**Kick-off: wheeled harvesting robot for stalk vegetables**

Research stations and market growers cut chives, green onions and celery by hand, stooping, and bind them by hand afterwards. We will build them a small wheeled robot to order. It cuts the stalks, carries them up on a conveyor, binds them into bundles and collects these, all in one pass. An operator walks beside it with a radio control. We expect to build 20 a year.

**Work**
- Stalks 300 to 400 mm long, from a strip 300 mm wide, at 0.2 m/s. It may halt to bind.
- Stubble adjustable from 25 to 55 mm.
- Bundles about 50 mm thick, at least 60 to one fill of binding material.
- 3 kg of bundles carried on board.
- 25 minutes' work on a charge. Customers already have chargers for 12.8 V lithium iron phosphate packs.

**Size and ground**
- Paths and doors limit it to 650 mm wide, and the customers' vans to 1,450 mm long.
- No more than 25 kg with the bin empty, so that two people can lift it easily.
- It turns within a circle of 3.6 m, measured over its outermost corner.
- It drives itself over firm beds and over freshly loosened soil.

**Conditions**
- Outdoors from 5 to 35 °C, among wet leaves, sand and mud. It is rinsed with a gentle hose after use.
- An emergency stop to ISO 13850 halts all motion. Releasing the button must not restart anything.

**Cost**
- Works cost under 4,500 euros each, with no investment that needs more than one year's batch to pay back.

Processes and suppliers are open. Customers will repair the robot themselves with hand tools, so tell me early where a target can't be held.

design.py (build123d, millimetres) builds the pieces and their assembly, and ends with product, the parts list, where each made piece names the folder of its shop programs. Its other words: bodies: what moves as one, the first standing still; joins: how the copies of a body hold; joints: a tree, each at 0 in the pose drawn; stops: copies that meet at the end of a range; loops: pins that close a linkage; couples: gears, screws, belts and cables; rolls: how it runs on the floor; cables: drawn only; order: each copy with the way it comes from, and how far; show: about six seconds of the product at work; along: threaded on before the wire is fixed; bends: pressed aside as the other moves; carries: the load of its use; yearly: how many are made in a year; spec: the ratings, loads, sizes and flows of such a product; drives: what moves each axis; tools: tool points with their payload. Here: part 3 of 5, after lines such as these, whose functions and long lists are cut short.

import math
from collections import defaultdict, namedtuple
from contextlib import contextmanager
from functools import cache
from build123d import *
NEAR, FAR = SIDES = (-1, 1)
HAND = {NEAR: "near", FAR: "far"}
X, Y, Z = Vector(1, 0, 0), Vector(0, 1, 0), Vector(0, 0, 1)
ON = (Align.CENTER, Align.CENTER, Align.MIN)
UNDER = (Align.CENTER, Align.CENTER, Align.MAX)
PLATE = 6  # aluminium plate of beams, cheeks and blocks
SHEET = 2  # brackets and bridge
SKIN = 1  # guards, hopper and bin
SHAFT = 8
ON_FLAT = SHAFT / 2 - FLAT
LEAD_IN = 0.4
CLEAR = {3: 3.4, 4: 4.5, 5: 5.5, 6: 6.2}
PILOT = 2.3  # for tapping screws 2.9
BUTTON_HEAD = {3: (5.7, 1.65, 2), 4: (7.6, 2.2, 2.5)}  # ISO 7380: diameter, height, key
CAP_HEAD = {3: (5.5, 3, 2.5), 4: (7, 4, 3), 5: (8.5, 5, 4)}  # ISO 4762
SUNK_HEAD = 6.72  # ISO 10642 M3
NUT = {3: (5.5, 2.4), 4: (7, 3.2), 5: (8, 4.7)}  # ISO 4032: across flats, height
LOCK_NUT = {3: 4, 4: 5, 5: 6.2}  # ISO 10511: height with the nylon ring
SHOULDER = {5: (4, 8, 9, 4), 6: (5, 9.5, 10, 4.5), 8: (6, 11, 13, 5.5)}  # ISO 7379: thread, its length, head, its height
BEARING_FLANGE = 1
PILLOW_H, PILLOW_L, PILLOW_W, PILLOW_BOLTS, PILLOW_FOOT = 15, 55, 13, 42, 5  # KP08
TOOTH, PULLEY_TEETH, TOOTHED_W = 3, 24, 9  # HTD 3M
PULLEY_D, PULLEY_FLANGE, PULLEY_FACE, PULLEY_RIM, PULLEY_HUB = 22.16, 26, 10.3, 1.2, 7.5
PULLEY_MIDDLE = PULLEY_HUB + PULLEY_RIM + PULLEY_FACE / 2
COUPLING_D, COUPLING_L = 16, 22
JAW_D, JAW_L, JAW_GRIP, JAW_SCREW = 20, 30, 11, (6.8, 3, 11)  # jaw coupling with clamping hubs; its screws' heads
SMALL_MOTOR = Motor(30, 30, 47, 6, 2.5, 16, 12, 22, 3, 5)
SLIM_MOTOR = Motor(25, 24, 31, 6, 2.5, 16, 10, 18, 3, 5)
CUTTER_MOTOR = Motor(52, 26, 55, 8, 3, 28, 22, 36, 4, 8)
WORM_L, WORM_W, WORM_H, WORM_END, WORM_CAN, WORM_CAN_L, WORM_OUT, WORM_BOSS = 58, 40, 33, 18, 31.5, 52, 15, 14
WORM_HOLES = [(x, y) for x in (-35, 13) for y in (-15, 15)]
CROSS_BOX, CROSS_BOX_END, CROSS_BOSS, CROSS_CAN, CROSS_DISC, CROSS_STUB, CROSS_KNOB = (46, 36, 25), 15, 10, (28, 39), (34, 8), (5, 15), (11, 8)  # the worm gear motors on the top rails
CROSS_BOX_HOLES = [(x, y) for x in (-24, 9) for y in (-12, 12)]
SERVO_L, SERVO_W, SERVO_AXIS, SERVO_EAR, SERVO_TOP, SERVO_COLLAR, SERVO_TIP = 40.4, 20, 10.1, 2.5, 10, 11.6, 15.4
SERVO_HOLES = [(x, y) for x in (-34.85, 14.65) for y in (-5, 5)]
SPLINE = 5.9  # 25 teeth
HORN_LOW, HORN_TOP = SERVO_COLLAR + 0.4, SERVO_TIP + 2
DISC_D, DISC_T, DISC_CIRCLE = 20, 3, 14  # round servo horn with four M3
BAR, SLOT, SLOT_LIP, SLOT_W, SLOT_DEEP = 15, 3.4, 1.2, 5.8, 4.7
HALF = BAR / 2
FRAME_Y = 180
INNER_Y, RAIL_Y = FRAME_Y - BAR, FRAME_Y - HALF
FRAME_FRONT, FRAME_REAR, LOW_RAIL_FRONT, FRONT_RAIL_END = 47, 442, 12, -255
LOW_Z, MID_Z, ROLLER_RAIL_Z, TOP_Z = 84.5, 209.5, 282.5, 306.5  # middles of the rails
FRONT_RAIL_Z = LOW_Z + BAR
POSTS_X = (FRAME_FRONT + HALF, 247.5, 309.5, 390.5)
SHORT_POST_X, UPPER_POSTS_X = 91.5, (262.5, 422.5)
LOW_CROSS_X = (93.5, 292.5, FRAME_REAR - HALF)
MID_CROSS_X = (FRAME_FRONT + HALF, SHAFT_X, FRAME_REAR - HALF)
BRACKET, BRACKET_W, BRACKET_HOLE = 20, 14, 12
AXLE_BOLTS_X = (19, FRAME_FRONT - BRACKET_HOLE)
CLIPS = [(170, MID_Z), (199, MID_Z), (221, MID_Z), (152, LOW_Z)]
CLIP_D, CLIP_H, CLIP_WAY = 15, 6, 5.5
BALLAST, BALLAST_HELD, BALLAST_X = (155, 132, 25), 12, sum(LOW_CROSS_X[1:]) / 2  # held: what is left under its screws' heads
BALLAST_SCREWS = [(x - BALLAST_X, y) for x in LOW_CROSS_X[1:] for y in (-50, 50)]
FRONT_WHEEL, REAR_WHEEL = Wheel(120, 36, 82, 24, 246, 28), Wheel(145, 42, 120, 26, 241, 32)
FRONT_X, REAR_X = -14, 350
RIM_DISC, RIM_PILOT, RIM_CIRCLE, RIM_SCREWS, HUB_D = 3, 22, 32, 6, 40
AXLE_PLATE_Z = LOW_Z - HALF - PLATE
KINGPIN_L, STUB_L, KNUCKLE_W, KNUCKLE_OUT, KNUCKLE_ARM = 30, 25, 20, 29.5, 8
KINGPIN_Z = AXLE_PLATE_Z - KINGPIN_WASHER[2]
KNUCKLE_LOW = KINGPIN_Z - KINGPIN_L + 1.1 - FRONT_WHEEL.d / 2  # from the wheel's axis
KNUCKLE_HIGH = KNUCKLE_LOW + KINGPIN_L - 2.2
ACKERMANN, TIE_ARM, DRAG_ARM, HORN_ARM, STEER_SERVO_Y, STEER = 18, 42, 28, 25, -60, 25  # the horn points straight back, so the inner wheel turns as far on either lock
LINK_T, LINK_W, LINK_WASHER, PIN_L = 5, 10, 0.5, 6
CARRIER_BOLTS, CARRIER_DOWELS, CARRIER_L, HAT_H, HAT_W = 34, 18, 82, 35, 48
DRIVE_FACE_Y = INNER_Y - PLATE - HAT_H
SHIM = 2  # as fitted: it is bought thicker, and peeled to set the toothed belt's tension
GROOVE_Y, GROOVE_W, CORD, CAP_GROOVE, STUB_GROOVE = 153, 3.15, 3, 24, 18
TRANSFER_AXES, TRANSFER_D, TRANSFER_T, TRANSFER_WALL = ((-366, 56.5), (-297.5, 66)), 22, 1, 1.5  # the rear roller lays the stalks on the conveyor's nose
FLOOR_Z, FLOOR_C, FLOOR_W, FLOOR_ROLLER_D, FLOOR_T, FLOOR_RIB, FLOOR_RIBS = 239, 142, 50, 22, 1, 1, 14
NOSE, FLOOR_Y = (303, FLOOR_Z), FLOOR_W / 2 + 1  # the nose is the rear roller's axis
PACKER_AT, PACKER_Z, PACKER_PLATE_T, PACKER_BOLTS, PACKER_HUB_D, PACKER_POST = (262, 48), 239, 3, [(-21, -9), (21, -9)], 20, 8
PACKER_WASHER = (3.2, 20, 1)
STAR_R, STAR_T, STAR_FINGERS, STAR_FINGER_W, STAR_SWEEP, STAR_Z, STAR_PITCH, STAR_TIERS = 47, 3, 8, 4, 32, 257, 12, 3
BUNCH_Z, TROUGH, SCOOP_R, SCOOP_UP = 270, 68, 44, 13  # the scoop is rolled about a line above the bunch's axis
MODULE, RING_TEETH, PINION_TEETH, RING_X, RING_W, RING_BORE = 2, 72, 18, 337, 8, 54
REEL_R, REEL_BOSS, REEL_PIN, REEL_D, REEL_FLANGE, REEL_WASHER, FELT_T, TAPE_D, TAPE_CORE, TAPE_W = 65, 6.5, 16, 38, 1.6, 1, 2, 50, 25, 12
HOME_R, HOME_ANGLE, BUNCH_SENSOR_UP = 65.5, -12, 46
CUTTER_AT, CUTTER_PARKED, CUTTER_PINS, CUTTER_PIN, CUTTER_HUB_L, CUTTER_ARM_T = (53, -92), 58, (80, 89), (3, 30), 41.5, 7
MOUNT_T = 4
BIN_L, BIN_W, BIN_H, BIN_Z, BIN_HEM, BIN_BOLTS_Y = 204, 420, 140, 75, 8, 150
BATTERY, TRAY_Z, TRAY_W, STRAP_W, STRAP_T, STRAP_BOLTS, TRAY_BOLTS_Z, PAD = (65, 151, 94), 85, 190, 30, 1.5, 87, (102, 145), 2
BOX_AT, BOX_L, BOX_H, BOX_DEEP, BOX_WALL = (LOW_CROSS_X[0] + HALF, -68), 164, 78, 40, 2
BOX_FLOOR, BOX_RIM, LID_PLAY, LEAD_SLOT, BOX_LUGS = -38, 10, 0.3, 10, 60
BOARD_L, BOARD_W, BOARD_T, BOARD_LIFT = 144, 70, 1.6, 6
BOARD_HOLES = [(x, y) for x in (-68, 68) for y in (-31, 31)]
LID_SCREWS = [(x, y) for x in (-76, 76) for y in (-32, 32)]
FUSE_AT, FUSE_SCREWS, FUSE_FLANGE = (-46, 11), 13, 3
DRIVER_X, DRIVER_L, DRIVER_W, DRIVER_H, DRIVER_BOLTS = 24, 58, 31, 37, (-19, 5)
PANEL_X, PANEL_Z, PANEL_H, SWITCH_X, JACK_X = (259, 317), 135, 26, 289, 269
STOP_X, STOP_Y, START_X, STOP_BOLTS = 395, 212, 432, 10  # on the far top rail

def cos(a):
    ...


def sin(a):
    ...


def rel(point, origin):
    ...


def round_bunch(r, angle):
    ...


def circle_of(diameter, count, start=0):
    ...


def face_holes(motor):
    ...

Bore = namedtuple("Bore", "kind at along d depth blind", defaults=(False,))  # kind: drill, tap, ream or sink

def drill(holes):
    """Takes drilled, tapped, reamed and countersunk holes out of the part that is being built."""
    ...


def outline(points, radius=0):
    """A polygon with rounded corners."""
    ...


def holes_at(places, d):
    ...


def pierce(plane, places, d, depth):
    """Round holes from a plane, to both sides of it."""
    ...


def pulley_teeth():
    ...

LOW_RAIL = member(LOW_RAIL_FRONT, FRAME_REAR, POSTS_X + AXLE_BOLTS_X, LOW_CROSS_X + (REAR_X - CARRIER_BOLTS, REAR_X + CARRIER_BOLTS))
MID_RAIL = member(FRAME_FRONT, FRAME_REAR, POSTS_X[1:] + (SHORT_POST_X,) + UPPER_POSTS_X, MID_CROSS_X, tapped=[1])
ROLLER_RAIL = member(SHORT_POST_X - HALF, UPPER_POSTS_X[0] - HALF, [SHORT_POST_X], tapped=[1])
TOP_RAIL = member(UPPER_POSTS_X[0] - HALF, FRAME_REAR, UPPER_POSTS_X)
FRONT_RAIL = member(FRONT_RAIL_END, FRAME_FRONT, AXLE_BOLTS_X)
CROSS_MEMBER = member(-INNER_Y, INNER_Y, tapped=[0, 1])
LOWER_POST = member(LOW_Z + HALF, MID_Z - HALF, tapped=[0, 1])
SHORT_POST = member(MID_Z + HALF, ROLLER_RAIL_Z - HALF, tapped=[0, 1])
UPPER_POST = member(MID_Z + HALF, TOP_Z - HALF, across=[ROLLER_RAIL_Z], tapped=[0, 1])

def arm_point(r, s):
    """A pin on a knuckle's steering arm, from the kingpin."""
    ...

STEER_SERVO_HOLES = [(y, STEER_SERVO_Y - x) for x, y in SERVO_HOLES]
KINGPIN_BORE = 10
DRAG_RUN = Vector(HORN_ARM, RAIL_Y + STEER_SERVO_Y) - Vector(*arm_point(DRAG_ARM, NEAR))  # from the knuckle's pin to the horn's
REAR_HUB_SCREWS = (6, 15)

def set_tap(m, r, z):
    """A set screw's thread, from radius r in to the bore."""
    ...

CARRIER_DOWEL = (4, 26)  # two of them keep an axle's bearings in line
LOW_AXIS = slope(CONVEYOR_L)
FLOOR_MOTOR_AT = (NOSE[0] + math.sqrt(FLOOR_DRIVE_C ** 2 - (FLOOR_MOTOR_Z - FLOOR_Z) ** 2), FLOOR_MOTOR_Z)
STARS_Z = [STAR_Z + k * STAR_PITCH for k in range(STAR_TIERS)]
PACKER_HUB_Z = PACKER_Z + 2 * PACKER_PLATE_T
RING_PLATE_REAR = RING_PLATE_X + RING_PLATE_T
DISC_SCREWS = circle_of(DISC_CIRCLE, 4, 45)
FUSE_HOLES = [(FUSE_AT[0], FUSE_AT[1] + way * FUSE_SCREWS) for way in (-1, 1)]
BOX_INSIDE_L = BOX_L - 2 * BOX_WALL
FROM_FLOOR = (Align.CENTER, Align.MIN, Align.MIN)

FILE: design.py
def make_control_box():
    """A shallow tray, so that with the lid off every plug stands free; x across the robot, y up, z rearward from its front wall."""
    length, height = BOX_INSIDE_L - 2 * LID_PLAY, BOX_H - BOX_WALL - LID_PLAY
    with BuildPart() as box:
        with Locations((0, BOX_FLOOR, 0)):
            Box(length, height, BOX_RIM, align=FROM_FLOOR)
            Box(length, BOX_WALL, BOX_DEEP - LEAD_SLOT, align=FROM_FLOOR)
        with Locations((0, BOX_FLOOR + BOX_WALL, BOX_WALL)):
            Box(length - 2 * BOX_WALL, height - 2 * BOX_WALL, BOX_RIM, align=FROM_FLOOR, mode=Mode.SUBTRACT)
        with Locations(*LID_SCREWS):
            Box(7, 8, BOX_DEEP, align=ON)
        with Locations(*BOARD_HOLES):
            Cylinder(3.2, BOX_WALL + BOARD_LIFT, align=ON)
        with Locations(*FUSE_HOLES):
            Cylinder(3.2, BOX_WALL + 4.5, align=ON)
        with Locations(*[(s * BOX_LUGS, BOX_FLOOR - BAR, 0) for s in SIDES]):
            Box(28, BAR, MOUNT_T, align=FROM_FLOOR)
        pierce(Plane.XY, [(s * BOX_LUGS, BOX_FLOOR - HALF) for s in SIDES], CLEAR[3], MOUNT_T)
        pierce(Plane.XY.offset(BOX_DEEP), LID_SCREWS, PILOT, 10)
        pierce(Plane.XY.offset(BOX_WALL + BOARD_LIFT), BOARD_HOLES, PILOT, 7)
        pierce(Plane.XY, FUSE_HOLES, PILOT, BOX_WALL + 4.5)
    return box.part


def make_box_lid():
    """A closed hood that laps over the box's top and ends; the leads leave underneath, so it comes off without them."""
    with BuildPart() as lid:
        with Locations((0, BOX_FLOOR, 0)):
            Box(BOX_L, BOX_H, BOX_DEEP + BOX_WALL, align=FROM_FLOOR)
        fillet(lid.edges().filter_by(Axis.Z).group_by(Axis.Y)[-1], 3)
        with Locations((0, BOX_FLOOR, 0)):
            Box(BOX_INSIDE_L, BOX_H - BOX_WALL, BOX_DEEP, align=FROM_FLOOR, mode=Mode.SUBTRACT)
        pierce(Plane.XY.offset(BOX_DEEP), LID_SCREWS, 3.2, BOX_WALL)
    return lid.part


def make_control_board():
    with BuildPart() as board:
        with BuildSketch():
            Rectangle(BOARD_L, BOARD_W)
            holes_at(BOARD_HOLES, 3.2)
        extrude(amount=BOARD_T)
    return board.part


PANEL_BOLTS = [(POSTS_X[2] - SWITCH_X, way * 7) for way in (-1, 1)]


def make_switch_panel():
    with BuildPart() as panel:
        with BuildSketch():
            with Locations((sum(PANEL_X) / 2 - SWITCH_X, 0)):
                RectangleRounded(PANEL_X[1] - PANEL_X[0], PANEL_H, 2)
            Rectangle(19.2, 13, mode=Mode.SUBTRACT)  # rocker switch
            holes_at([(JACK_X - SWITCH_X, 0)], 8.2)  # charging socket
            holes_at(PANEL_BOLTS, CLEAR[3])
        extrude(amount=MOUNT_T)
        Box(23, 13, MOUNT_T - SHEET, align=ON, mode=Mode.SUBTRACT)  # the switch's clips catch behind 2 mm
    return panel.part


def make_stop_plate():
    """Holds the stop button, which is struck from above, and the start button beside it."""
    inner, step_y, tab = INNER_Y - STOP_Y, FRAME_Y + 4 - STOP_Y, STOP_BOLTS + 8
    with BuildPart() as plate:
        with BuildSketch():
            add(outline([(-24, inner), (tab, inner), (tab, step_y), (START_X - STOP_X + 12, step_y), (START_X - STOP_X + 12, 24), (-24, 24)], 4))
            holes_at([(0, 0)], 16.2)
            holes_at([(START_X - STOP_X, 0)], 7.2)
            holes_at([(way * STOP_BOLTS, RAIL_Y - STOP_Y) for way in (-1, 1)], CLEAR[3])
        extrude(amount=MOUNT_T)
    return plate.part


# ================================================================ bought parts
def hex_socket(z, key, depth):
    with Locations((0, 0, z)):
        add(Solid.extrude(Face(Wire.make_polygon([(*p, 0) for p in circle_of(key / cos(30), 6)])), (0, 0, -depth)), mode=Mode.SUBTRACT)


def shank(m, length):
    """Half the outline of a screw's shank, from the axis at its tip up to z = 0."""
    return [(0, -length), (0.38 * m, -length), (m / 2, 0.12 * m - length), (m / 2, 0)]


def spun(points):
    return Plane.XZ * outline(points)


def make_button_screw(m, length):
    d, k, key = BUTTON_HEAD[m]
    with BuildPart() as screw:
        revolve(spun(shank(m, length) + [(d / 2, 0), (d / 2, 0.15 * k), (0.42 * d, 0.6 * k), (0.25 * d, k), (0, k)]), Axis.Z)
        hex_socket(k, key, 0.6 * k)
    return screw.part


def make_cap_screw(m, length):
    d, k, key = CAP_HEAD[m]
    with BuildPart() as screw:
        revolve(spun(shank(m, length) + [(d / 2, 0), (d / 2, 0.9 * k), (0.45 * d, k), (0, k)]), Axis.Z)
        hex_socket(k, key, 0.55 * k)
    return screw.part


def make_sunk_screw(length):
    with BuildPart() as screw:
        revolve(spun(shank(3, length)[:3] + [(1.5, 1.5 - SUNK_HEAD / 2), (SUNK_HEAD / 2, 0), (0, 0)]), Axis.Z)
        hex_socket(0, 2, 1.2)
    return screw.part


def make_set_screw(m, length):
    with BuildPart() as screw:
        revolve(spun(shank(m, length) + [(0, 0)]), Axis.Z)
        hex_socket(0, m / 2, 0.39 * m)
    return screw.part


def make_tapping_screw(length):
    with BuildPart() as screw:
        revolve(spun([(0, -length), (0.3, -length), (1.45, 2.3 - length), (1.45, 0), (2.75, 0), (2.75, 1.4), (1.8, 2.4), (0, 2.4)]), Axis.Z)
        with Locations((0, 0, 2.4)):
            for turn in (0, 90):
                Box(3, 0.6, 1.3, rotation=(0, 0, turn), align=UNDER, mode=Mode.SUBTRACT)
    return screw.part


def make_shoulder_screw(d, length):
    m, thread, head, k = SHOULDER[d]
    with BuildPart() as screw:
        revolve(spun(shank(m, thread) + [(d / 2 - 0.01, 0), (d / 2 - 0.01, length), (head / 2, length), (head / 2, length + k - 0.4), (head / 2 - 0.4, length + k), (0, length + k)]), Axis.Z)
        hex_socket(length + k, d / 2, k / 2)
    return screw.part


def make_nut(m, sizes=NUT):
    flats, height = sizes[m]
    with BuildPart() as nut:
        with BuildSketch():
            RegularPolygon(flats / 2, 6, major_radius=False)
            Circle(m / 2, mode=Mode.SUBTRACT)
        extrude(amount=height)
    return nut.part


def make_lock_nut(m):
    flats, height = NUT[m]
    with BuildPart() as nut:
        add(make_nut(m))
        revolve(spun([(m / 2, height), (0.47 * flats, height), (0.47 * flats, LOCK_NUT[m] - 0.5), (0.4 * flats, LOCK_NUT[m]), (m / 2, LOCK_NUT[m])]), Axis.Z)
    return nut.part


def make_slot_nut():
    """Its sprung ball bears on the slot's floor, so that it stays where it is pushed."""
    with BuildPart() as nut:
        with Locations((1, 0, 0)):
            Box(10, SLOT_W - 0.3, 2.4, align=UNDER)
        with Locations((4, 0, -2.4)):
            Cone(0.5, 1.2, SLOT_DEEP - SLOT_LIP - 2.4, align=UNDER)
        Cylinder(1.5, 2.4, align=UNDER, mode=Mode.SUBTRACT)
    return nut.part


def make_dowel(d, length):
    with BuildPart() as dowel:
        Cylinder(d / 2, length, align=ON)
        chamfer(dowel.edges().filter_by(GeomType.CIRCLE), d / 10)
    return dowel.part


def make_shim():
    with BuildPart() as shim:
        with BuildSketch():
            Rectangle(PILLOW_L, PILLOW_W)
            holes_at([(way * PILLOW_BOLTS / 2, 0) for way in (-1, 1)], CLEAR[4])
        extrude(amount=SHIM)
    return shim.part


def make_washer(bore, outside, t):
    with BuildPart() as washer:
        Cylinder(outside / 2, t, align=ON)
        Cylinder(bore / 2, t, align=ON, mode=Mode.SUBTRACT)
    return washer.part


def make_outer_ring(bearing, balls=None):
    """With its seal; a flange lies from z = 0."""
    with BuildPart() as ring:
        Cylinder(bearing.outside / 2, bearing.width, align=ON)
        if bearing.flange:
            Cylinder(bearing.flange / 2, BEARING_FLANGE, align=ON)
        Cylinder(bearing.ring / 2 + 0.03, bearing.width, align=ON, mode=Mode.SUBTRACT)
        with Locations((0, 0, 0), (0, 0, bearing.width - 0.3)):
            Cylinder(bearing.outside / 2 - 1.1, 0.3, align=ON, mode=Mode.SUBTRACT)
        if balls:
            with Locations((0, 0, bearing.width / 2)):
                Cylinder(balls[0] / 2 + 0.05, balls[1] + 0.1, mode=Mode.SUBTRACT)
    return ring.part


def make_inner_ring(bearing, balls=None):
    with BuildPart() as ring:
        Cylinder(bearing.ring / 2, bearing.width, align=ON)
        if balls:
            with Locations((0, 0, bearing.width / 2)):
                Cylinder(balls[0] / 2, balls[1])
        Cylinder(bearing.bore / 2, bearing.width, align=ON, mode=Mode.SUBTRACT)
    return ring.part


def make_pillow_block():
    """KP08: z along the shaft, the foot at -y."""
    with BuildPart() as block:
        with BuildSketch():
            Circle(14)
            with Locations((0, -PILLOW_H)):
                Rectangle(PILLOW_L, PILLOW_FOOT, align=(Align.CENTER, Align.MIN))
                Rectangle(26, PILLOW_H, align=(Align.CENTER, Align.MIN))
            Circle(6.03, mode=Mode.SUBTRACT)
        extrude(amount=PILLOW_W / 2, both=True)
        with Locations((0, 0, -PILLOW_W / 2), (0, 0, PILLOW_W / 2)):
            Cylinder(10.5, 3, mode=Mode.SUBTRACT)
        pierce(Plane.XZ.offset(PILLOW_H), [(way * PILLOW_BOLTS / 2, 0) for way in (-1, 1)], 4.8, PILLOW_FOOT)
    return block.part


GRUB_Z = 9


def make_pillow_ring():
    with BuildPart() as ring:
        with Locations((0, 0, -5)):
            Cylinder(6, GRUB_Z + 7.5, align=ON)
            Cylinder(SHAFT / 2 + 0.01, GRUB_Z + 7.5, align=ON, mode=Mode.SUBTRACT)
        drill([set_tap(3, 6, GRUB_Z)])
    return ring.part


def make_bush():
    with BuildPart() as bush:
        Cylinder(7.5, 1, align=ON)
        Cylinder(KINGPIN_BORE / 2, 6.5, align=UNDER)
        Cylinder(SHAFT / 2 + 0.02, 20, mode=Mode.SUBTRACT)
    return bush.part


def make_corner_bracket():
    with BuildPart() as bracket:
        with BuildSketch(Plane.XZ):
            add(outline([(0, 0), (BRACKET, 0), (BRACKET, SHEET), (SHEET, BRACKET), (0, BRACKET)]))
        extrude(amount=BRACKET_W / 2, both=True)
        with Locations((SHEET, 0, SHEET)):
            Box(BRACKET, BRACKET_W - 3, BRACKET, align=(Align.MIN, Align.CENTER, Align.MIN), mode=Mode.SUBTRACT)
        pierce(Plane.XY, [(BRACKET_HOLE, 0)], CLEAR[3], SHEET)
        pierce(Plane.YZ, [(0, BRACKET_HOLE)], CLEAR[3], SHEET)
    return bracket.part


def make_coupling(motor_shaft):
    """The motor's shaft enters from -z, the 8 mm shaft from +z."""
    with BuildPart() as coupling:
        Cylinder(COUPLING_D / 2, COUPLING_L)
        chamfer(coupling.edges().filter_by(GeomType.CIRCLE), LEAD_IN)
        Cylinder(motor_shaft / 2 + 0.01, COUPLING_L / 2, align=UNDER, mode=Mode.SUBTRACT)
        Cylinder(SHAFT / 2 + 0.01, COUPLING_L / 2, align=ON, mode=Mode.SUBTRACT)
        drill([set_tap(4, COUPLING_D / 2, way * COUPLING_L / 4) for way in (-1, 1)])
    return coupling.part


JAW_TAPS = [Bore("tap", (JAW_SCREW[0], -0.5, way * JAW_SCREW[2]), (0, -1, 0), 3, 6.5) for way in (-1, 1)]


def make_jaw_coupling(motor_shaft):
    aside, seat, along = JAW_SCREW
    with BuildPart() as coupling:
        Cylinder(JAW_D / 2, JAW_L)
        chamfer(coupling.edges().filter_by(GeomType.CIRCLE), LEAD_IN)
        Cylinder(motor_shaft / 2 + 0.01, JAW_L / 2, align=UNDER, mode=Mode.SUBTRACT)
        Cylinder(SHAFT / 2 + 0.01, JAW_L / 2, align=ON, mode=Mode.SUBTRACT)
        for way in (-1, 1):
            with Locations((0, 0, way * along)):
                Box(JAW_D, 1, JAW_L - 2 * along, align=(Align.MIN, Align.CENTER, Align.CENTER), mode=Mode.SUBTRACT)
            with Locations((0, 0, way * (2 * along - JAW_L / 2))):
                Box(JAW_D, JAW_D, 1, align=(Align.MIN, Align.MIN, Align.CENTER), mode=Mode.SUBTRACT)
            with Locations(Plane((aside, seat, way * along), z_dir=Y)):
                Cylinder(2.85, JAW_D, align=ON, mode=Mode.SUBTRACT)
                Cylinder(1.6, seat, align=UNDER, mode=Mode.SUBTRACT)
        drill(JAW_TAPS)
    return coupling.part


def make_pulley(bore=SHAFT):
    with BuildPart() as pulley:
        Cylinder(8, PULLEY_HUB, align=ON)
        with Locations((0, 0, PULLEY_HUB), (0, 0, PULLEY_MIDDLE + PULLEY_FACE / 2)):
            Cylinder(PULLEY_FLANGE / 2, PULLEY_RIM, align=ON)
        with BuildSketch(Plane.XY.offset(PULLEY_MIDDLE)):
            add(pulley_teeth())
        extrude(amount=PULLEY_FACE / 2, both=True)
        Cylinder(bore / 2 + 0.01, 50, mode=Mode.SUBTRACT)
        drill([set_tap(4, 8, PULLEY_HUB / 2)])
    return pulley.part


def make_toothed_belt(centres):
    """Round two equal pulleys, at the origin and along +x."""
    r = PULLEY_TEETH * TOOTH / (2 * math.pi)
    half = centres + math.pi * r

    def along(run, out):
        side, run = divmod(run % (2 * half), half)
        bend = math.degrees(max(run - centres, 0) / r)
        x, y = min(run, centres) + (r + out) * sin(bend), (r + out) * cos(bend)
        return (centres - x, -y) if side else (x, y)

    tooth = [(-0.85, -0.36), (-0.45, -1.45), (0.45, -1.45), (0.85, -0.36)]
    with BuildPart() as belt:
        with BuildSketch():
            with Locations((centres / 2, 0)):
                SlotCenterToCenter(centres, 2 * r + 1.6)
            add(outline([along(k * TOOTH + run, out) for k in range(round(2 * half / TOOTH)) for run, out in tooth]), mode=Mode.SUBTRACT)
        extrude(amount=TOOTHED_W / 2, both=True)
    return belt.part


def make_flat_belt(centres, roller, t, width, ribs=0):
    with BuildPart() as belt:
        with BuildSketch():
            with Locations((centres / 2, 0)):
                SlotCenterToCenter(centres, roller + 2 * t)
                if ribs:
                    with GridLocations(centres / (ribs - 1), 0, ribs, 1):
                        Rectangle(2 * FLOOR_RIB, roller + 2 * (t + FLOOR_RIB))
                SlotCenterToCenter(centres, roller, mode=Mode.SUBTRACT)
        extrude(amount=width / 2, both=True)
    return belt.part


CORD_RUN = Vector(TRANSFER_AXES[1][0] - LOW_AXIS[0], 0, TRANSFER_AXES[1][1] - LOW_AXIS[1])
TRANSFER_C = math.dist(*TRANSFER_AXES)

def make_round_belt():
    big, small, centres = (CAP_GROOVE + CORD) / 2, (STUB_GROOVE + CORD) / 2, CORD_RUN.length
    lean = math.degrees(math.asin((big - small) / centres))
    a, b = (big * sin(lean), big * cos(lean)), (centres + small * sin(lean), small * cos(lean))
    with BuildPart() as belt:
        with BuildLine() as path:
            Line(a, b)
            ThreePointArc(b, (centres + small, 0), (b[0], -b[1]))
            Line((b[0], -b[1]), (a[0], -a[1]))
            ThreePointArc((a[0], -a[1]), (-big, 0), a)
        with BuildSketch(Plane((*a, 0), z_dir=(*rel(b, a), 0))):
            Circle(CORD / 2)
        sweep(path=path.wire())
    return belt.part


def make_tyre(wheel):
    """z = 0 is the inner face of the rim's disc."""
    r, middle = wheel.d / 2, wheel.dish - wheel.w / 2
    with BuildPart() as tyre:
        with BuildSketch(Plane.XZ) as section:
            with Locations((wheel.rim / 2 - 1, middle)):
                Rectangle(r - wheel.rim / 2 + 1, wheel.w, align=(Align.MIN, Align.CENTER))
            fillet(section.vertices().group_by(Axis.X)[-1], 9)
            with Locations(*[(r, middle + way * wheel.w / 7) for way in (-1, 1)]):
                Rectangle(3, 1.6, mode=Mode.SUBTRACT)
        revolve(axis=Axis.Z)
        for way in (-1, 1):
            with Locations((0, 0, middle + way * wheel.w * 0.37)), PolarLocations(r, wheel.treads, 90 / wheel.treads * (way + 1)):
                Box(7, 2, wheel.w * 0.32, mode=Mode.SUBTRACT)
    return tyre.part


def make_rim(wheel):
    seat, inner = wheel.rim / 2 - 1, wheel.dish - wheel.w
    with BuildPart() as rim:
        revolve(spun([(RIM_PILOT / 2, 0), (seat - 2, 0), (seat - 2, inner), (seat, inner), (seat, wheel.dish), (seat + 1, wheel.dish), (seat + 1, wheel.dish + 1), (seat - 2, wheel.dish + 1),
                      (seat - 3, wheel.dish - 8), (seat - 5, wheel.dish - 9), (seat - 6, RIM_DISC + 3), (seat - 9, RIM_DISC), (RIM_PILOT / 2, RIM_DISC)]), Axis.Z)
        pierce(Plane.XY, circle_of(RIM_CIRCLE, RIM_SCREWS, 30), CLEAR[3], RIM_DISC)
    return rim.part


def make_gearbox(motor):
    """A planetary gear motor's front face lies on z = 0 and its shaft points to +z."""
    with BuildPart() as box:
        Cylinder(motor.d / 2, motor.gearbox, align=UNDER)
        chamfer(box.edges().filter_by(GeomType.CIRCLE), 0.4)
        Cylinder(motor.boss / 2, 2, align=ON)
        pierce(Plane.XY, face_holes(motor), motor.screw, motor.deep)
        pierce(Plane.XY, [(0, 0)], motor.shaft + 0.1, 12)
    return box.part


def make_motor_can(motor):
    with BuildPart() as can:
        with Locations((0, 0, -motor.gearbox)):
            Cylinder(motor.d / 2, motor.can, align=UNDER)
        chamfer(can.edges().filter_by(GeomType.CIRCLE), 0.4)
        if motor is SMALL_MOTOR:
            with PolarLocations(motor.d / 2, 1, 135):
                Box(0.8, 0.6, motor.gearbox + motor.can, align=UNDER, mode=Mode.SUBTRACT)  # the rolled can's seam
    return can.part


def make_motor_cap(motor):
    end = -motor.gearbox - motor.can
    with BuildPart() as cap:
        with Locations((0, 0, end)):
            Cylinder(motor.d / 2 - 0.2, 3, align=UNDER)
        fillet(cap.edges().group_by(Axis.Z)[0], 1.2)
        with Locations((0, 0, end - 3)):
            Cylinder(motor.d / 4.5, 1.5, align=UNDER)  # rear bearing
        if motor is not CUTTER_MOTOR:
            with Locations(*[(0, way * motor.d / 3, end - 3) for way in (-1, 1)]):
                Box(3, 0.6, 5, align=UNDER)  # terminals
    return cap.part


def make_motor_shaft(d, flat, out):
    with BuildPart() as shaft:
        with Locations((0, 0, -11.9)):
            Cylinder(d / 2, out + 11.9, align=ON)
        chamfer(shaft.edges().group_by(Axis.Z)[-1], 0.4)
        with Locations((flat + d / 2, 0, 2.5)):
            Box(d, d, out, align=ON, mode=Mode.SUBTRACT)
    return shaft.part


def make_worm_gearbox():
    """The mounting face lies on z = 0, the motor at -x."""
    with BuildPart() as box:
        with Locations((WORM_END - WORM_L / 2, 0, 0)):
            Box(WORM_L, WORM_W, WORM_H, align=UNDER)
        fillet(box.edges().filter_by(Axis.Z), 4)
        Cylinder(WORM_BOSS / 2 - 0.2, 1, align=ON)
        pierce(Plane.XY, WORM_HOLES, 4, 6)
        pierce(Plane.XY, [(0, 0)], SHAFT + 0.1, 12)
    return box.part


def make_worm_can():
    """With its controller under the rear cap."""
    with BuildPart() as can:
        with BuildSketch(Plane((WORM_END - WORM_L, 0, -WORM_H / 2), z_dir=-X)) as section:
            Circle(WORM_CAN / 2)
        extrude(amount=WORM_CAN_L)
        fillet(can.edges().group_by(Axis.X)[0], 1.5)
        with BuildSketch(can.faces().sort_by(Axis.X)[0]):
            Circle(7)
        extrude(amount=8)
    return can.part


def make_cross_gearbox():
    """The mounting face lies on z = 0, the motor at -x; the cover is domed over the worm wheel."""
    length, width, height = CROSS_BOX
    with BuildPart() as box:
        with Locations((CROSS_BOX_END - length / 2, 0, 0)):
            Box(length, width, height, align=UNDER)
        fillet(box.edges().filter_by(Axis.Z).group_by(Axis.X)[-1], 6)
        Cylinder(CROSS_BOSS / 2, 1, align=ON)
        with Locations((0, 0, -height)):
            Cone(7, 11, 1.5, align=UNDER)
        pierce(Plane.XY.offset(-height), CROSS_BOX_HOLES, 4.5, 1)  # the cover's screws
        pierce(Plane.XY, CROSS_BOX_HOLES, 3, 6)
        pierce(Plane.XY, [(0, 0)], SMALL_MOTOR.shaft + 0.1, 12)
    return box.part


CROSS_WORM = Plane((CROSS_BOX_END - CROSS_BOX[0], 0, -CROSS_CAN[0] / 2 - 0.5), z_dir=-X)


def make_cross_can():
    with BuildPart() as can:
        with Locations(CROSS_WORM):
            Cylinder(CROSS_CAN[0] / 2, CROSS_CAN[1], align=ON)
        chamfer(can.edges().filter_by(GeomType.CIRCLE), 1)
    return can.part


def make_cross_cap():
    """The encoder's round housing, and the motor's rear shaft with the knob that backs the worm out of a jam; drawn as one"""
    with BuildPart() as cap:
        run = CROSS_CAN[1]
        for d, length in (CROSS_DISC, CROSS_STUB, CROSS_KNOB):
            with Locations(CROSS_WORM.offset(run)):
                Cylinder(d / 2, length, align=ON)
            run += length
        fillet([edge for edge in cap.edges().filter_by(GeomType.CIRCLE) if edge.radius > CROSS_STUB[0]], 1.5)
    return cap.part


def make_servo():
    """The ears' underside lies on z = 0, the output points to +z."""
    middle = SERVO_AXIS - SERVO_L / 2
    with BuildPart() as case:
        with BuildSketch(Plane.XY.offset(SERVO_TOP)):
            with Locations((middle, 0)):
                RectangleRounded(SERVO_L, SERVO_W, 1.5)
        extrude(amount=-36.7)
        with BuildSketch():
            with Locations((middle, 0)):
                RectangleRounded(56, SERVO_W, 1.5)
            holes_at(SERVO_HOLES, 4.4)
        extrude(amount=SERVO_EAR)
        Cylinder(6.5, SERVO_COLLAR, align=ON)
        with Locations((0, 0, SERVO_COLLAR)):
            Cylinder(SPLINE / 2 + 0.05, 8, align=UNDER, mode=Mode.SUBTRACT)
    return case.part


def make_servo_output():
    with BuildPart() as output:
        with Locations((0, 0, SERVO_TIP)):
            Cylinder(SPLINE / 2, SERVO_TIP - SERVO_COLLAR + 7.9, align=UNDER)
            Cylinder(1.5, 6, align=UNDER, mode=Mode.SUBTRACT)
    return output.part


HORN_FACE = AXLE_PLATE_Z - (FRONT_WHEEL.d / 2 + KNUCKLE_LOW + KNUCKLE_ARM + 2 * LINK_WASHER + LINK_T)


def make_servo_horn():
    with BuildPart() as horn:
        with BuildSketch(Plane.XY.offset(HORN_LOW)):
            with Locations((HORN_ARM / 2, 0)):
                SlotCenterToCenter(HORN_ARM, 10)
            holes_at([(HORN_ARM, 0)], 4)
        extrude(amount=HORN_FACE - HORN_LOW)
        spline_boss(14)
    return horn.part


def make_servo_disc():
    with BuildPart() as disc:
        with BuildSketch(Plane.XY.offset(HORN_TOP)):
            Circle(DISC_D / 2)
            holes_at(DISC_SCREWS, 3)
        extrude(amount=-DISC_T)
        spline_boss(9)
    return disc.part


def spline_boss(d):
    with Locations((0, 0, HORN_LOW)):
        Cylinder(d / 2, HORN_TOP - HORN_LOW, align=ON)
        Cylinder(SPLINE / 2, SERVO_TIP - HORN_LOW, align=ON, mode=Mode.SUBTRACT)
        Cylinder(CLEAR[3] / 2, HORN_TOP - HORN_LOW, align=ON, mode=Mode.SUBTRACT)


def make_barrel_sensor():
    """Its face lies on z = 0 and looks to -z."""
    with BuildPart() as sensor:
        Cylinder(4, 32, align=ON)
        Cylinder(2.5, 38, align=ON)
    return sensor.part


TERMINALS_Y = (57, 33)


def make_battery():
    with BuildPart() as battery:
        Box(*BATTERY, align=ON)
        fillet(battery.edges().filter_by(Axis.Y), 3)
        with Locations(*[(0, y, BATTERY[2]) for y in TERMINALS_Y]):
            Box(6.3, 0.8, 6, align=ON)  # terminals
    return battery.part


def make_pad(*sizes):
    with BuildPart() as pad:
        Box(*sizes, align=UNDER)
    return pad.part


def make_cutter_driver():
    """Its flange lies on z = 0, with the screws on y = 0."""
    with BuildPart() as driver:
        with Locations((0, HALF - 1 + DRIVER_H / 2, 0)):
            Box(DRIVER_L, DRIVER_H, DRIVER_W, align=ON)
        with Locations((0, HALF - 1 + DRIVER_H, DRIVER_W / 2)), GridLocations(5, 0, 10, 1):
            Box(2.5, 8, DRIVER_W, mode=Mode.SUBTRACT)  # fins
        with Locations((0, HALF - 1 + DRIVER_H / 2 + 3, 0)), GridLocations(5, 0, 10, 1):
            Box(2.5, DRIVER_H - 4, 4, mode=Mode.SUBTRACT)
        with Locations((0, 0.5, 0)):
            Box(DRIVER_L, BAR - 1, SHEET, align=ON)
        pierce(Plane.XY, [(-x, 0) for x in DRIVER_BOLTS], CLEAR[3], SHEET)
    return driver.part


def make_driver_terminals():
    with BuildPart() as terminals:
        with Locations((DRIVER_L / 2 + 2.5, HALF + DRIVER_H / 2 - 1, 0.5)):
            Box(5, DRIVER_H - 4, 7, align=ON)
        with Locations((DRIVER_L / 2 + 5, HALF + DRIVER_H / 2 - 1, 4)), GridLocations(0, 5, 1, 6):
            Box(4, 2.6, 2.6, mode=Mode.SUBTRACT)
    return terminals.part


def make_fuse_holder():
    with BuildPart() as holder:
        with BuildSketch():
            RectangleRounded(20, 2 * FUSE_SCREWS + 9, 3)
            holes_at([(0, way * FUSE_SCREWS) for way in (-1, 1)], 3.2)
        extrude(amount=FUSE_FLANGE)
        Box(20, 17, 14, align=ON)
    return holder.part


def make_rocker_switch():
    with BuildPart() as switch:
        Box(19, 12.7, 11, align=UNDER)
        Box(21, 15, 2, align=ON)
        with BuildSketch(Plane.XZ):
            add(outline([(-8, 2), (8, 2), (8, 5), (0, 3), (-8, 2.6)]))
        extrude(amount=5, both=True)
        with Locations((-3.5, 0, -11), (3.5, 0, -11)):
            Box(0.8, 4.8, 6, align=UNDER)
    return switch.part


def make_charge_socket():
    with BuildPart() as socket:
        revolve(spun([(0, -13), (3.25, -13), (3.25, -8), (4, -8), (4, 0), (5, 0), (5, 2), (2.85, 2), (2.85, -7), (1, -7), (1, 0), (0, 0)]), Axis.Z)
    return socket.part


def make_stop_body():
    with BuildPart() as body:
        revolve(spun([(0, -28), (7, -28), (7, -10), (8, -10), (8, 0), (10, 0), (10, 5), (4, 5), (4, 0), (5.5, 0), (5.5, -6), (0, -6)]), Axis.Z)
        with Locations((-3.5, 0, -28), (3.5, 0, -28)):
            Box(0.5, 2.8, 6, align=UNDER)
    return body.part


def make_stop_head():
    """Its plunger is captive in the body."""
    with BuildPart() as head:
        revolve(spun([(0, -2), (5.5, -2), (5.5, 0), (4, 0), (4, 9), (7, 9), (7, 13), (15, 15), (15, 23), (10, 26), (0, 27)]), Axis.Z)
    return head.part


def make_insert():
    with BuildPart() as insert:
        Cylinder(2.5, 8, align=UNDER)
        Cylinder(2, 8, align=UNDER, mode=Mode.SUBTRACT)
    return insert.part


def make_start_button():
    with BuildPart() as button:
        revolve(spun([(0, -14), (4.75, -14), (4.75, -4), (3.5, -4), (3.5, 3), (2, 3), (2, 8), (0, 8)]), Axis.Z)
        with Locations((-2, 0, -14), (2, 0, -14)):
            Box(2, 0.6, 5, align=UNDER)
    return button.part


def make_magnet():
    with BuildPart() as magnet:
        Cylinder(3, 3, align=ON)
        chamfer(magnet.edges().filter_by(GeomType.CIRCLE), 0.15)
    return magnet.part


# ================================================================ putting it together: places, bodies, joins and order are noted as each piece goes in
PLACES, BODIES, JOINS, ORDER, PROFILES = defaultdict(list), defaultdict(list), [], [], []
OPEN_STEPS, OPEN_BODY = [ORDER], ["chassis"]
MOTORS, MOTOR_PLACES, PULLEYS = {}, {}, {}  # by the body that each turns
CORE_SCREW = "Button screw M3x25"
SLOT_SCREW = {1: "Button screw M3x5", 2: "Button screw M3x6", 4: "Button screw M3x8", 6: "Button screw M3x10", 8: "Button screw M3x12", 12: "Button screw M3x16"}  # by the thickness held


def at(point, z=Z, x=None):
    """A place with its z along z; its y is up unless x is given."""
    if x is None:
        x = X if abs(z.Z) > 0.999 else Z.cross(z)
    return Location(Plane(point, x_dir=x, z_dir=z))


def spot(place, x=0, y=0, z=0):
    return (place * Pos(x, y, z)).position


def way_of(place, direction=Z):
    return spot(place, *direction) - place.position


def xz(point, y):
    return Vector(point[0], y, point[1])


def beside(s, point, y, t, x=X):
    """A flat piece of thickness t that stands upright on one side, from y outward."""
    return at(xz(point, y + t if s == FAR else -y), -Y, x)


def copy(piece, place, body=None):
    PLACES[piece].append(place)
    name = f"{piece}-{len(PLACES[piece])}"
    BODIES[body or OPEN_BODY[-1]].append(name)
    return name


def step(names, way, travel):
    OPEN_STEPS[-1].append({"put": names} if way is None or not OPEN_STEPS[-1] else {"put": names, "from": [round(v, 6) for v in way], "travel": travel})


def put(piece, places, way=None, travel=20, body=None):
    names = [copy(piece, place, body) for place in (places if isinstance(places, list) else [places])]
    step(names, way, travel)
    return names if isinstance(places, list) else names[0]


def wind(piece, place, body=None):
    # An endless belt is looped over its pulleys as they go on, before the second one's shaft is shut in; it is listed once both stand
    OPEN_STEPS[-1].append({"put": [copy(piece, place, body)], "in_place": "wound"})


@contextmanager
def group(name, way, travel):
    """What is built aside first and then goes in as one."""
    OPEN_STEPS.append([])
    yield
    steps = OPEN_STEPS.pop()
    first = not OPEN_STEPS[-1]
    OPEN_STEPS[-1].append({"group": name, "steps": steps})
    OPEN_STEPS[-1].append({"put": ["@" + name]} if first else {"put": ["@" + name], "from": [round(v, 6) for v in way], "travel": travel})


@contextmanager
def on(body):
    OPEN_BODY.append(body)
    yield
    OPEN_BODY.pop()


def join(a, b, how):
    JOINS.append([a, b, how])


def screws(piece, points, way, body=None):
    """points: under the heads, which look along way."""
    # Every set screw and shoulder screw, the crank pin and all screws in the header's tapped holes get medium threadlocker, which isn't listed as a join
    return put(piece, [at(point, way) for point in points], way, float(piece.rpartition("x")[2]) + 4, body)


def nuts(piece, points, way, body=None, x=None):
    return put(piece, [at(point, way, x) for point in points], way, 10, body)


def set_screw(place, z, tip, length, body=None, m=4):
    """Along the x of a hub, with its tip at this radius."""
    screws(f"Set screw M{m}x{length}", [spot(place, tip + length, 0, z)], way_of(place, X), body)


def shoulder_screw(d, length, point, way, body=None):
    """point: where its shoulder seats."""
    return put(f"Shoulder screw {d}x{length}", at(point, way), way, length + SHOULDER[d][1] + 4, body)


def profile(piece, sizes, place, way, travel=20):
    """A profile goes in with its slot nuts slid in from one end."""
    with group(f"{piece} {len(PLACES[piece]) + 1} with nuts", way, travel):
        put(piece, place)
        PROFILES.append((place, sizes.length, OPEN_STEPS[-1]))


def slot_screws(points, way, thickness, piece=None):
    """points: on a profile's face, in the middle of its slot."""
    for point in map(Vector, points):
        for place, length, steps in PROFILES:
            x, y, z = spot(place.inverse(), *(point - way))
            if max(abs(x), abs(y)) < HALF and 0 < z < length:
                if len(steps) == 1:
                    steps.append({"put": [], "from": [round(v) for v in way_of(place)], "travel": length})
                steps[1]["put"].append(copy("Slot nut", at(point - way * SLOT_LIP, way, way_of(place)), "chassis"))
    screws(piece or SLOT_SCREW[round(thickness)], [Vector(point) + way * thickness for point in points], way, "chassis")


def bearing(kind, place, housing, turns_with, how="press", travel=10):
    """Pressed in from its -z side; gives the inner ring."""
    # In H7 seats in metal and on ground shafts the rings are a push fit with retaining compound; they are drawn at nominal size and listed as pressed
    outer, inner = copy(f"Bearing {kind} outer ring", place), copy(f"Bearing {kind} inner ring", place, turns_with)
    step([outer, inner], way_of(place, -Z), travel)
    join(outer, housing, how)
    return inner


def press_on(rings, shaft):
    for ring in rings:
        join(ring, shaft, "press")


def gear_motor(name, place, turns, flat, way, travel=30):
    """flat: the way that the flat on its shaft looks; gives the shaft's place."""
    shaft = at(place.position, way_of(place), flat)
    parts = ("gearbox", "can") if name == "Worm motor" else ("gearbox", "can", "cap")
    names = [copy(f"{name} {part}", place) for part in parts] + [copy(f"{name} shaft", shaft, turns)]
    step(names, way, travel)
    MOTORS[turns], MOTOR_PLACES[turns] = [names[0], names[-1]], place
    return shaft


def coupling(shaft, out, d, body):
    """Halfway onto a motor's shaft of diameter d; gives its place."""
    place = shaft * Pos(0, 0, out)
    put(f"Coupling {d} to {SHAFT}", place, way_of(shaft), COUPLING_L, body)
    set_screw(place, -COUPLING_L / 4, SMALL_MOTOR.flat if d == SMALL_MOTOR.shaft else ON_FLAT, 5, body)
    return place


def jaw_coupling(middle, toward, key, d, body, way):
    """Its 8 mm bore looks toward, and its screws' heads along key; gives its place and name."""
    place = at(middle, toward, key.cross(toward))
    return place, put(f"Jaw coupling {d} to {SHAFT}", place, way, JAW_L, body)


def clamp_jaw(jaw, end, shaft, body):
    """Draws one hub shut: end is -1 on the motor's side."""
    (place, name), (aside, seat, along) = jaw, JAW_SCREW
    screws("Cap screw M3x8", [spot(place, aside, seat, end * along)], way_of(place, Y), body)
    join(name, shaft, "clamp")


def pulley(middle, toward, flat, body, d=SHAFT):
    """Its hub looks against toward."""
    place = at(Vector(middle) - toward * PULLEY_MIDDLE, toward, flat)
    PULLEYS[body] = put("Pulley" if d == SHAFT else f"Pulley bore {d}", place, toward, 35, body)
    set_screw(place, PULLEY_HUB / 2, ON_FLAT if d == SHAFT else SMALL_MOTOR.flat, 5, body)


def servo(place, turns, way):
    MOTORS[turns], MOTOR_PLACES[turns] = [copy("Servo", place), copy("Servo output", place, turns)], place
    step(MOTORS[turns], way, 40)
    return MOTORS[turns][1]


def servo_disc(place, output):
    """place: on the disc's outer face."""
    join(put("Servo disc", place * Pos(0, 0, -HORN_TOP), way_of(place), 10), output, "press")
    put("Button screw M3x6", place, way_of(place), 10)


def then_move(*moves):
    """Adds legs to the last step's way in, where it has to pass round something."""
    final = OPEN_STEPS[-1][-1]
    final["path"] = [list(Vector(final.pop("from")) * final.pop("travel")), *map(list, moves)]


def last(piece):
    return f"{piece}-{len(PLACES[piece])}"


# ---------------------------------------------------------------- frame
def corner_bracket(corner, along, up=Z):
    """Screwed to its post; gives the place of the screw in its foot."""
    put("Corner bracket", at(corner, up, along), along)
    slot_screws([Vector(corner) + up * BRACKET_HOLE], along, SHEET)
    return Vector(corner) + along * BRACKET_HOLE


def fit_low_frame():
    for s in SIDES:
        profile("Low rail", LOW_RAIL, at((LOW_RAIL_FRONT, s * RAIL_Y, LOW_Z), X), Y)
        for x in LOW_CROSS_X if s == NEAR else ():
            profile("Cross member", CROSS_MEMBER, at((x, -INNER_Y, LOW_Z), Y), Y)
        screws(CORE_SCREW, [(x, s * FRAME_Y, LOW_Z) for x in LOW_CROSS_X], s * Y)
    for s in SIDES:
        profile("Front rail", FRONT_RAIL, at((FRONT_RAIL_END, s * RAIL_Y, FRONT_RAIL_Z), X), Z)


def fit_ballast():
    top = LOW_Z + HALF
    put("Ballast", at((BALLAST_X, 0, top)), Z)
    slot_screws([(BALLAST_X + x, y, top) for x, y in BALLAST_SCREWS], Z, BALLAST_HELD)


def fit_lower_posts(stations):
    for x in stations:
        for s in SIDES:
            y, foot = s * RAIL_Y, LOW_Z + HALF
            with group(f"{HAND[s]} post at {x}", Z, 40):
                profile("Lower post", LOWER_POST, at((x, y, foot)), Z)
                if x == POSTS_X[0]:
                    corner_bracket((x - HALF, y, foot + BAR), -X)
                    corner_bracket((x + HALF, y, MID_Z - HALF), X, -Z)
                feet = [corner_bracket((x - HALF, y, foot), -X)] if x in POSTS_X[1:3] else []
            screws(CORE_SCREW, [(x, y, LOW_Z - HALF)], -Z)
            if feet:
                slot_screws(feet, Z, SHEET)


def fit_middle_frame():
    top = MID_Z + HALF
    for s in SIDES:
        y = s * RAIL_Y
        with group(f"{HAND[s]} middle rail", Z, 40):
            profile("Middle rail", MID_RAIL, at((FRAME_FRONT, y, MID_Z), X), Z)
            profile("Short post", SHORT_POST, at((SHORT_POST_X, y, top)), Z)
            for x in UPPER_POSTS_X:
                profile("Upper post", UPPER_POST, at((x, y, top)), Z)
            screws(CORE_SCREW, [(x, y, top - BAR) for x in (SHORT_POST_X, *UPPER_POSTS_X)], -Z)
            slot_screws([corner_bracket((x - HALF, y, top), -X) for x in (SHORT_POST_X, UPPER_POSTS_X[1])], Z, SHEET)
        screws(CORE_SCREW, [(x, y, top) for x in POSTS_X[1:]], Z)
        slot_screws([(POSTS_X[0] + HALF + BRACKET_HOLE, y, top - BAR)], -Z, SHEET)
        then_move(X * 30)
    for x in MID_CROSS_X[:2]:
        profile("Cross member", CROSS_MEMBER, at((x, -INNER_Y, MID_Z), Y), Z)
    for s in SIDES:
        screws(CORE_SCREW, [(x, s * FRAME_Y, MID_Z) for x in MID_CROSS_X[:2]], s * Y)
        profile("Roller rail", ROLLER_RAIL, at((SHORT_POST_X - HALF, s * RAIL_Y, ROLLER_RAIL_Z), X), Z, 30)
        screws(CORE_SCREW, [(SHORT_POST_X, s * RAIL_Y, ROLLER_RAIL_Z + HALF)], Z)
        screws(CORE_SCREW, [(UPPER_POSTS_X[0] + HALF, s * RAIL_Y, ROLLER_RAIL_Z)], X)


def fit_top_rails():
    for s in SIDES:
        profile("Top rail", TOP_RAIL, at((UPPER_POSTS_X[0] - HALF, s * RAIL_Y, TOP_Z), X), Z)
        screws(CORE_SCREW, [(x, s * RAIL_Y, TOP_Z + HALF) for x in UPPER_POSTS_X], Z)


# ---------------------------------------------------------------- steering and wheels
def kingpin_at(s):
    return Vector(FRONT_X, s * RAIL_Y, FRONT_WHEEL.d / 2)


def arm_pin(r, s, z):
    return kingpin_at(s) + Vector(*arm_point(r, s), z)


ARM_TOP = KNUCKLE_LOW + KNUCKLE_ARM
HORN_PIN = Vector(FRONT_X + HORN_ARM, STEER_SERVO_Y, AXLE_PLATE_Z - HORN_FACE)


def fit_front_axle():
    with group("front axle", -Z, 40):
        put("Axle plate", at((FRONT_X, 0, AXLE_PLATE_Z)))
        output = servo(at((FRONT_X, STEER_SERVO_Y, AXLE_PLATE_Z), -Z, -Y), "horn", -Z)
        screws("Button screw M4x8", [(FRONT_X + x, y, AXLE_PLATE_Z - SERVO_EAR) for x, y in STEER_SERVO_HOLES], -Z)
        join(put("Servo horn", at((FRONT_X, STEER_SERVO_Y, AXLE_PLATE_Z), -Z, X), -Z, 10, "horn"), output, "press")
        screws("Button screw M3x6", [(FRONT_X, STEER_SERVO_Y, AXLE_PLATE_Z - HORN_TOP)], -Z, "horn")
        for s in SIDES:
            put("Washer M6", at((FRONT_X, s * RAIL_Y, KINGPIN_Z)), -Z, 5)
            with on(f"{HAND[s]} knuckle"), group(f"{HAND[s]} knuckle", -Z, 20):
                knuckle = put(f"{HAND[s].title()} knuckle", at(kingpin_at(s)))
                for z, way in ((KNUCKLE_HIGH, Z), (KNUCKLE_LOW, -Z)):
                    join(put("Kingpin bush", at(kingpin_at(s) + Z * z, way), way, 10), knuckle, "press")
                if s == NEAR:
                    put("Link washer", at(arm_pin(DRAG_ARM, s, ARM_TOP)), Z, 5)
                    put("Drag link", at(arm_pin(DRAG_ARM, s, ARM_TOP + LINK_WASHER), Z, DRAG_RUN), Z, 25, "drag link")
                    shoulder_screw(5, PIN_L, arm_pin(DRAG_ARM, s, ARM_TOP), Z)
            if s == NEAR:
                put("Link washer", at(HORN_PIN, -Z), X, 15, "horn")
                shoulder_screw(5, PIN_L, HORN_PIN, -Z, "horn")
            shoulder_screw(8, KINGPIN_L, (FRONT_X, s * RAIL_Y, KINGPIN_Z), -Z)
            nuts("Thin nut M6", [(FRONT_X, s * RAIL_Y, AXLE_PLATE_Z + PLATE)], Z)
            put("Link washer", at(arm_pin(TIE_ARM, s, KNUCKLE_LOW), -Z), -Z, 5, f"{HAND[s]} knuckle")
        put("Tie rod", at(arm_pin(TIE_ARM, NEAR, KNUCKLE_LOW - LINK_WASHER - LINK_T), Z, Y), -Z, 15, "tie rod")
        for s in SIDES:
            shoulder_screw(5, PIN_L, arm_pin(TIE_ARM, s, KNUCKLE_LOW), -Z, f"{HAND[s]} knuckle")
    screws("Button screw M3x35", [(AXLE_BOLTS_X[0], s * RAIL_Y, FRONT_RAIL_Z + HALF) for s in SIDES], Z)
    screws("Cap screw M3x40", [(AXLE_BOLTS_X[1], s * RAIL_Y, FRONT_RAIL_Z + HALF + SHEET) for s in SIDES], Z)


def fit_wheel(end, wheel, x, s):
    disc = at((x, s * (wheel.outer_y - wheel.dish), wheel.d / 2), s * Y, Z)
    step([copy(f"{end} rim", disc), copy(f"{end} tyre", disc)], s * Y, 45)
    screws("Cap screw M3x8", [spot(disc, *hole, RIM_DISC) for hole in circle_of(RIM_CIRCLE, RIM_SCREWS, 30)], s * Y)


def fit_front_wheel(s):
    knuckle, stub = f"{HAND[s]} knuckle", at(kingpin_at(s) + Y * s * KNUCKLE_OUT, s * Y, Z)
    put("Spacer ring 8x1", stub, s * Y, 5, knuckle)
    with on(f"{HAND[s]} front wheel"):
        with group(f"{HAND[s]} front hub", s * Y, 20):
            hub = put("Front hub", stub * Pos(0, 0, 1 + BEARING_FLANGE))
            for place in (stub * Pos(0, 0, 1), stub * Pos(0, 0, STUB_L - 1) * Rot(180, 0, 0)):
                bearing("F688", place, hub, knuckle)
        put("Spacer ring 8x1", stub * Pos(0, 0, STUB_L - 1), s * Y, 5, knuckle)
        shoulder_screw(8, STUB_L, stub.position, s * Y, knuckle)
        fit_wheel("Front", FRONT_WHEEL, FRONT_X, s)


def fit_rear_drive(s):
    wheel, out = f"{HAND[s]} rear wheel", s * Y
    axis = lambda y: Vector(REAR_X, s * y, REAR_WHEEL.d / 2)
    carriers, collar = [], INNER_Y - PLATE - BEARING_FLANGE - 1
    for y, way in ((FRAME_Y, out), (INNER_Y, -out)):
        with group(f"{HAND[s]} carrier at {y}", way, 40):
            carriers.append(put("Axle carrier", at(axis(y), way)))
            ring = bearing("F688", at(axis(y) + way * (PLATE + BEARING_FLANGE), -way), carriers[-1], wheel)
            if y == FRAME_Y:
                axle = put("Rear axle", at(axis(collar - JAW_GRIP), out, Z), out, 50, wheel)
            press_on([ring], axle)
    for dowel in put("Dowel 4x26", [at(axis(RAIL_Y - CARRIER_DOWEL[1] / 2) + X * way * CARRIER_DOWELS, out) for way in (-1, 1)], out, 30):
        press_on(carriers, dowel)
    put("Spacer ring 8x1", at(axis(collar), out), -out, 15, wheel)
    with group(f"{HAND[s]} wheel motor", -out, 20):
        put("Motor hat", at(axis(INNER_Y - PLATE), -out))
        face = at(axis(DRIVE_FACE_Y), out, -Z)
        gear_motor("Worm motor", face, wheel, Z, -out)
        screws("Button screw M4x6", [spot(face, *hole, SHEET) for hole in WORM_HOLES], out)
        jaw = jaw_coupling(axis(collar - JAW_L / 2), out, -Z, SHAFT, wheel, out)
        clamp_jaw(jaw, -1, MOTORS[wheel][1], wheel)
    bolts = lambda y: [(REAR_X + way * CARRIER_BOLTS, s * y, LOW_Z) for way in (-1, 1)]
    screws("Button screw M3x35", bolts(FRAME_Y + PLATE), out)
    nuts("Lock nut M3", bolts(INNER_Y - PLATE - SHEET), -out)
    with on(wheel):
        clamp_jaw(jaw, 1, axle, wheel)
        hub = at(axis(FRAME_Y + PLATE + BEARING_FLANGE), out, Z)
        put("Rear hub", hub, out, 35)
        for z in REAR_HUB_SCREWS:
            set_screw(hub, z, ON_FLAT, 8)
        fit_wheel("Rear", REAR_WHEEL, REAR_X, s)


# ---------------------------------------------------------------- electrics
BOX = at((*BOX_AT, LOW_Z + HALF - BOX_FLOOR), X)
BIN_MIDDLE = FRAME_REAR + BIN_L / 2
BATTERY_AT = at((BIN_MIDDLE, BIN_W / 2 + STRAP_T + BATTERY[0] / 2, TRAY_Z + STRAP_T), Z, Y)


def tray_bolts(z, thickness):
    screws("Button screw M4x10", [(BIN_MIDDLE + way * STRAP_BOLTS, BIN_W / 2 - SKIN, z) for way in (-1, 1)], -Y)
    nuts("Lock nut M4", [(BIN_MIDDLE + way * STRAP_BOLTS, BIN_W / 2 + thickness, z) for way in (-1, 1)], Y)


def fit_battery():
    put("Battery tray", at((BIN_MIDDLE, BIN_W / 2, TRAY_Z), Z, Y), Y)
    tray_bolts(TRAY_BOLTS_Z[0], STRAP_T)
    put("Battery", BATTERY_AT, Y, 70)
    feet = at((BIN_MIDDLE, BIN_W / 2 + STRAP_T, TRAY_BOLTS_Z[1]), Y, Z)
    with group("battery strap", Y, 80):
        strap = put("Battery strap", feet)
        join(put("Battery pad", feet * Pos(0, 0, BATTERY[0] + PAD), -Y, 70), strap, "glue")
    tray_bolts(TRAY_BOLTS_Z[1], 2 * STRAP_T)


def fit_box_lid():
    """Once the leads are plugged in."""
    put("Box lid", BOX, X, BOX_DEEP + 5)
    screws("Tapping screw 2.9x9.5", [spot(BOX, *hole, BOX_DEEP + BOX_WALL) for hole in LID_SCREWS], X)


def fit_control_box():
    with group("control box", X, 20):
        put("Control box", BOX)
        put("Control board", BOX * Pos(0, 0, BOX_WALL + BOARD_LIFT), X, 40)
        screws("Tapping screw 2.9x8", [spot(BOX, *hole, BOX_WALL + BOARD_LIFT + BOARD_T) for hole in BOARD_HOLES], X)
        put("Fuse holder", at(spot(BOX, *FUSE_AT), -X), -X)
        screws("Tapping screw 2.9x8", [spot(BOX, *hole, -FUSE_FLANGE) for hole in FUSE_HOLES], -X)
    slot_screws([spot(BOX, s * BOX_LUGS, BOX_FLOOR - HALF) for s in SIDES], X, MOUNT_T)
    driver = at((DRIVER_X, -INNER_Y, FRONT_RAIL_Z), Y)
    step([copy("Cutter driver", driver), copy("Driver terminals", driver)], Y, 20)
    slot_screws([(DRIVER_X + x, -INNER_Y, FRONT_RAIL_Z) for x in DRIVER_BOLTS], Y, SHEET)


STOP, START = (at((x, STOP_Y, TOP_Z + HALF + MOUNT_T)) for x in (STOP_X, START_X))


def fit_switches():
    panel = at((SWITCH_X, -FRAME_Y, PANEL_Z), -Y)
    with group("switch panel", -Y, 30):
        plate = put("Switch panel", panel)
        join(put("Main switch", panel * Pos(0, 0, MOUNT_T), -Y), plate, "snap")
        put("Charging socket", panel * Pos(JACK_X - SWITCH_X, 0, MOUNT_T), -Y)
        nuts("Thin nut M8x1", [(JACK_X, -FRAME_Y, PANEL_Z)], Y, x=Z)
    slot_screws([spot(panel, *hole) for hole in PANEL_BOLTS], -Y, MOUNT_T)
    with group("stop button", Z, 50):
        put("Stop plate", STOP * Pos(0, 0, -MOUNT_T))
        step([copy(part, STOP) for part in ("Stop button", "Stop button head")], Z, 40)
        put("Stop button nut", STOP * Pos(0, 0, -MOUNT_T) * FORWARD, -Z, 40)
        put("Start button", START, -Z, 20)
        put("Start button nut", START, Z, 10)
    slot_screws([(STOP_X + way * STOP_BOLTS, RAIL_Y, TOP_Z + HALF) for way in (-1, 1)], Z, MOUNT_T)
    put("Cable clip", [at((x, -FRAME_Y, z), -Y) for x, z in CLIPS], -Y)
    slot_screws([(x, -FRAME_Y, z) for x, z in CLIPS], -Y, CLIP_H)


# ---------------------------------------------------------------- bundler
def bunch(x, point=(0, 0), turn=0):
    """A place in the bundler: z rearward, y up, turned about its z."""
    return at((x, point[0], BUNCH_Z + point[1]), X) * Rot(0, 0, turn)


FORWARD = Rot(180, 0, 0)
REEL = bunch(RING_X + RING_W + REEL_BOSS, (0, -REEL_R))
TAPE_KNIFE = bunch(RING_PLATE_REAR + HORN_TOP, CUTTER_AT, CUTTER_PARKED)
HOME_AT = round_bunch(HOME_R, HOME_ANGLE)
AT_NOSE, FLOOR_RUN = at(xz(NOSE, 0)), xz(rel(FLOOR_MOTOR_AT, NOSE), 0).normalized()
FLOOR_FLAT = FLOOR_RUN.cross(Y)  # the pulleys' teeth lie in the belt's


def fit_packer(s):
    packer, face = f"{HAND[s]} packer", at((PACKER_AT[0], s * PACKER_AT[1], PACKER_Z), Z, s * X)
    level = lambda z: face * Pos(0, 0, z - PACKER_Z)
    with group(packer, s * Y, 40):
        put("Packer plate", face)
        gear_motor("Packer motor", face, packer, s * X, -Z)
        screws("Button screw M3x6", [spot(face, *hole, PACKER_PLATE_T) for hole in face_holes(SLIM_MOTOR)], Z)
        with on(packer):
            join(put("Packer hub", level(PACKER_HUB_Z), Z, 15), MOTORS[packer][1], "glue")
            for z in STARS_Z:
                put("Packer star", level(z) if s == FAR else level(z + STAR_T) * FORWARD, Z, 35)
                put("Packer washer" if z == STARS_Z[-1] else "Packer spacer", level(z + STAR_T), Z, 35)
            screws("Tapping screw 2.9x9.5", [level(STARS_Z[-1] + STAR_T + PACKER_WASHER[2]).position], Z)
    screws("Tapping screw 2.9x9.5", [spot(face, *hole) for hole in PACKER_BOLTS], -Z)
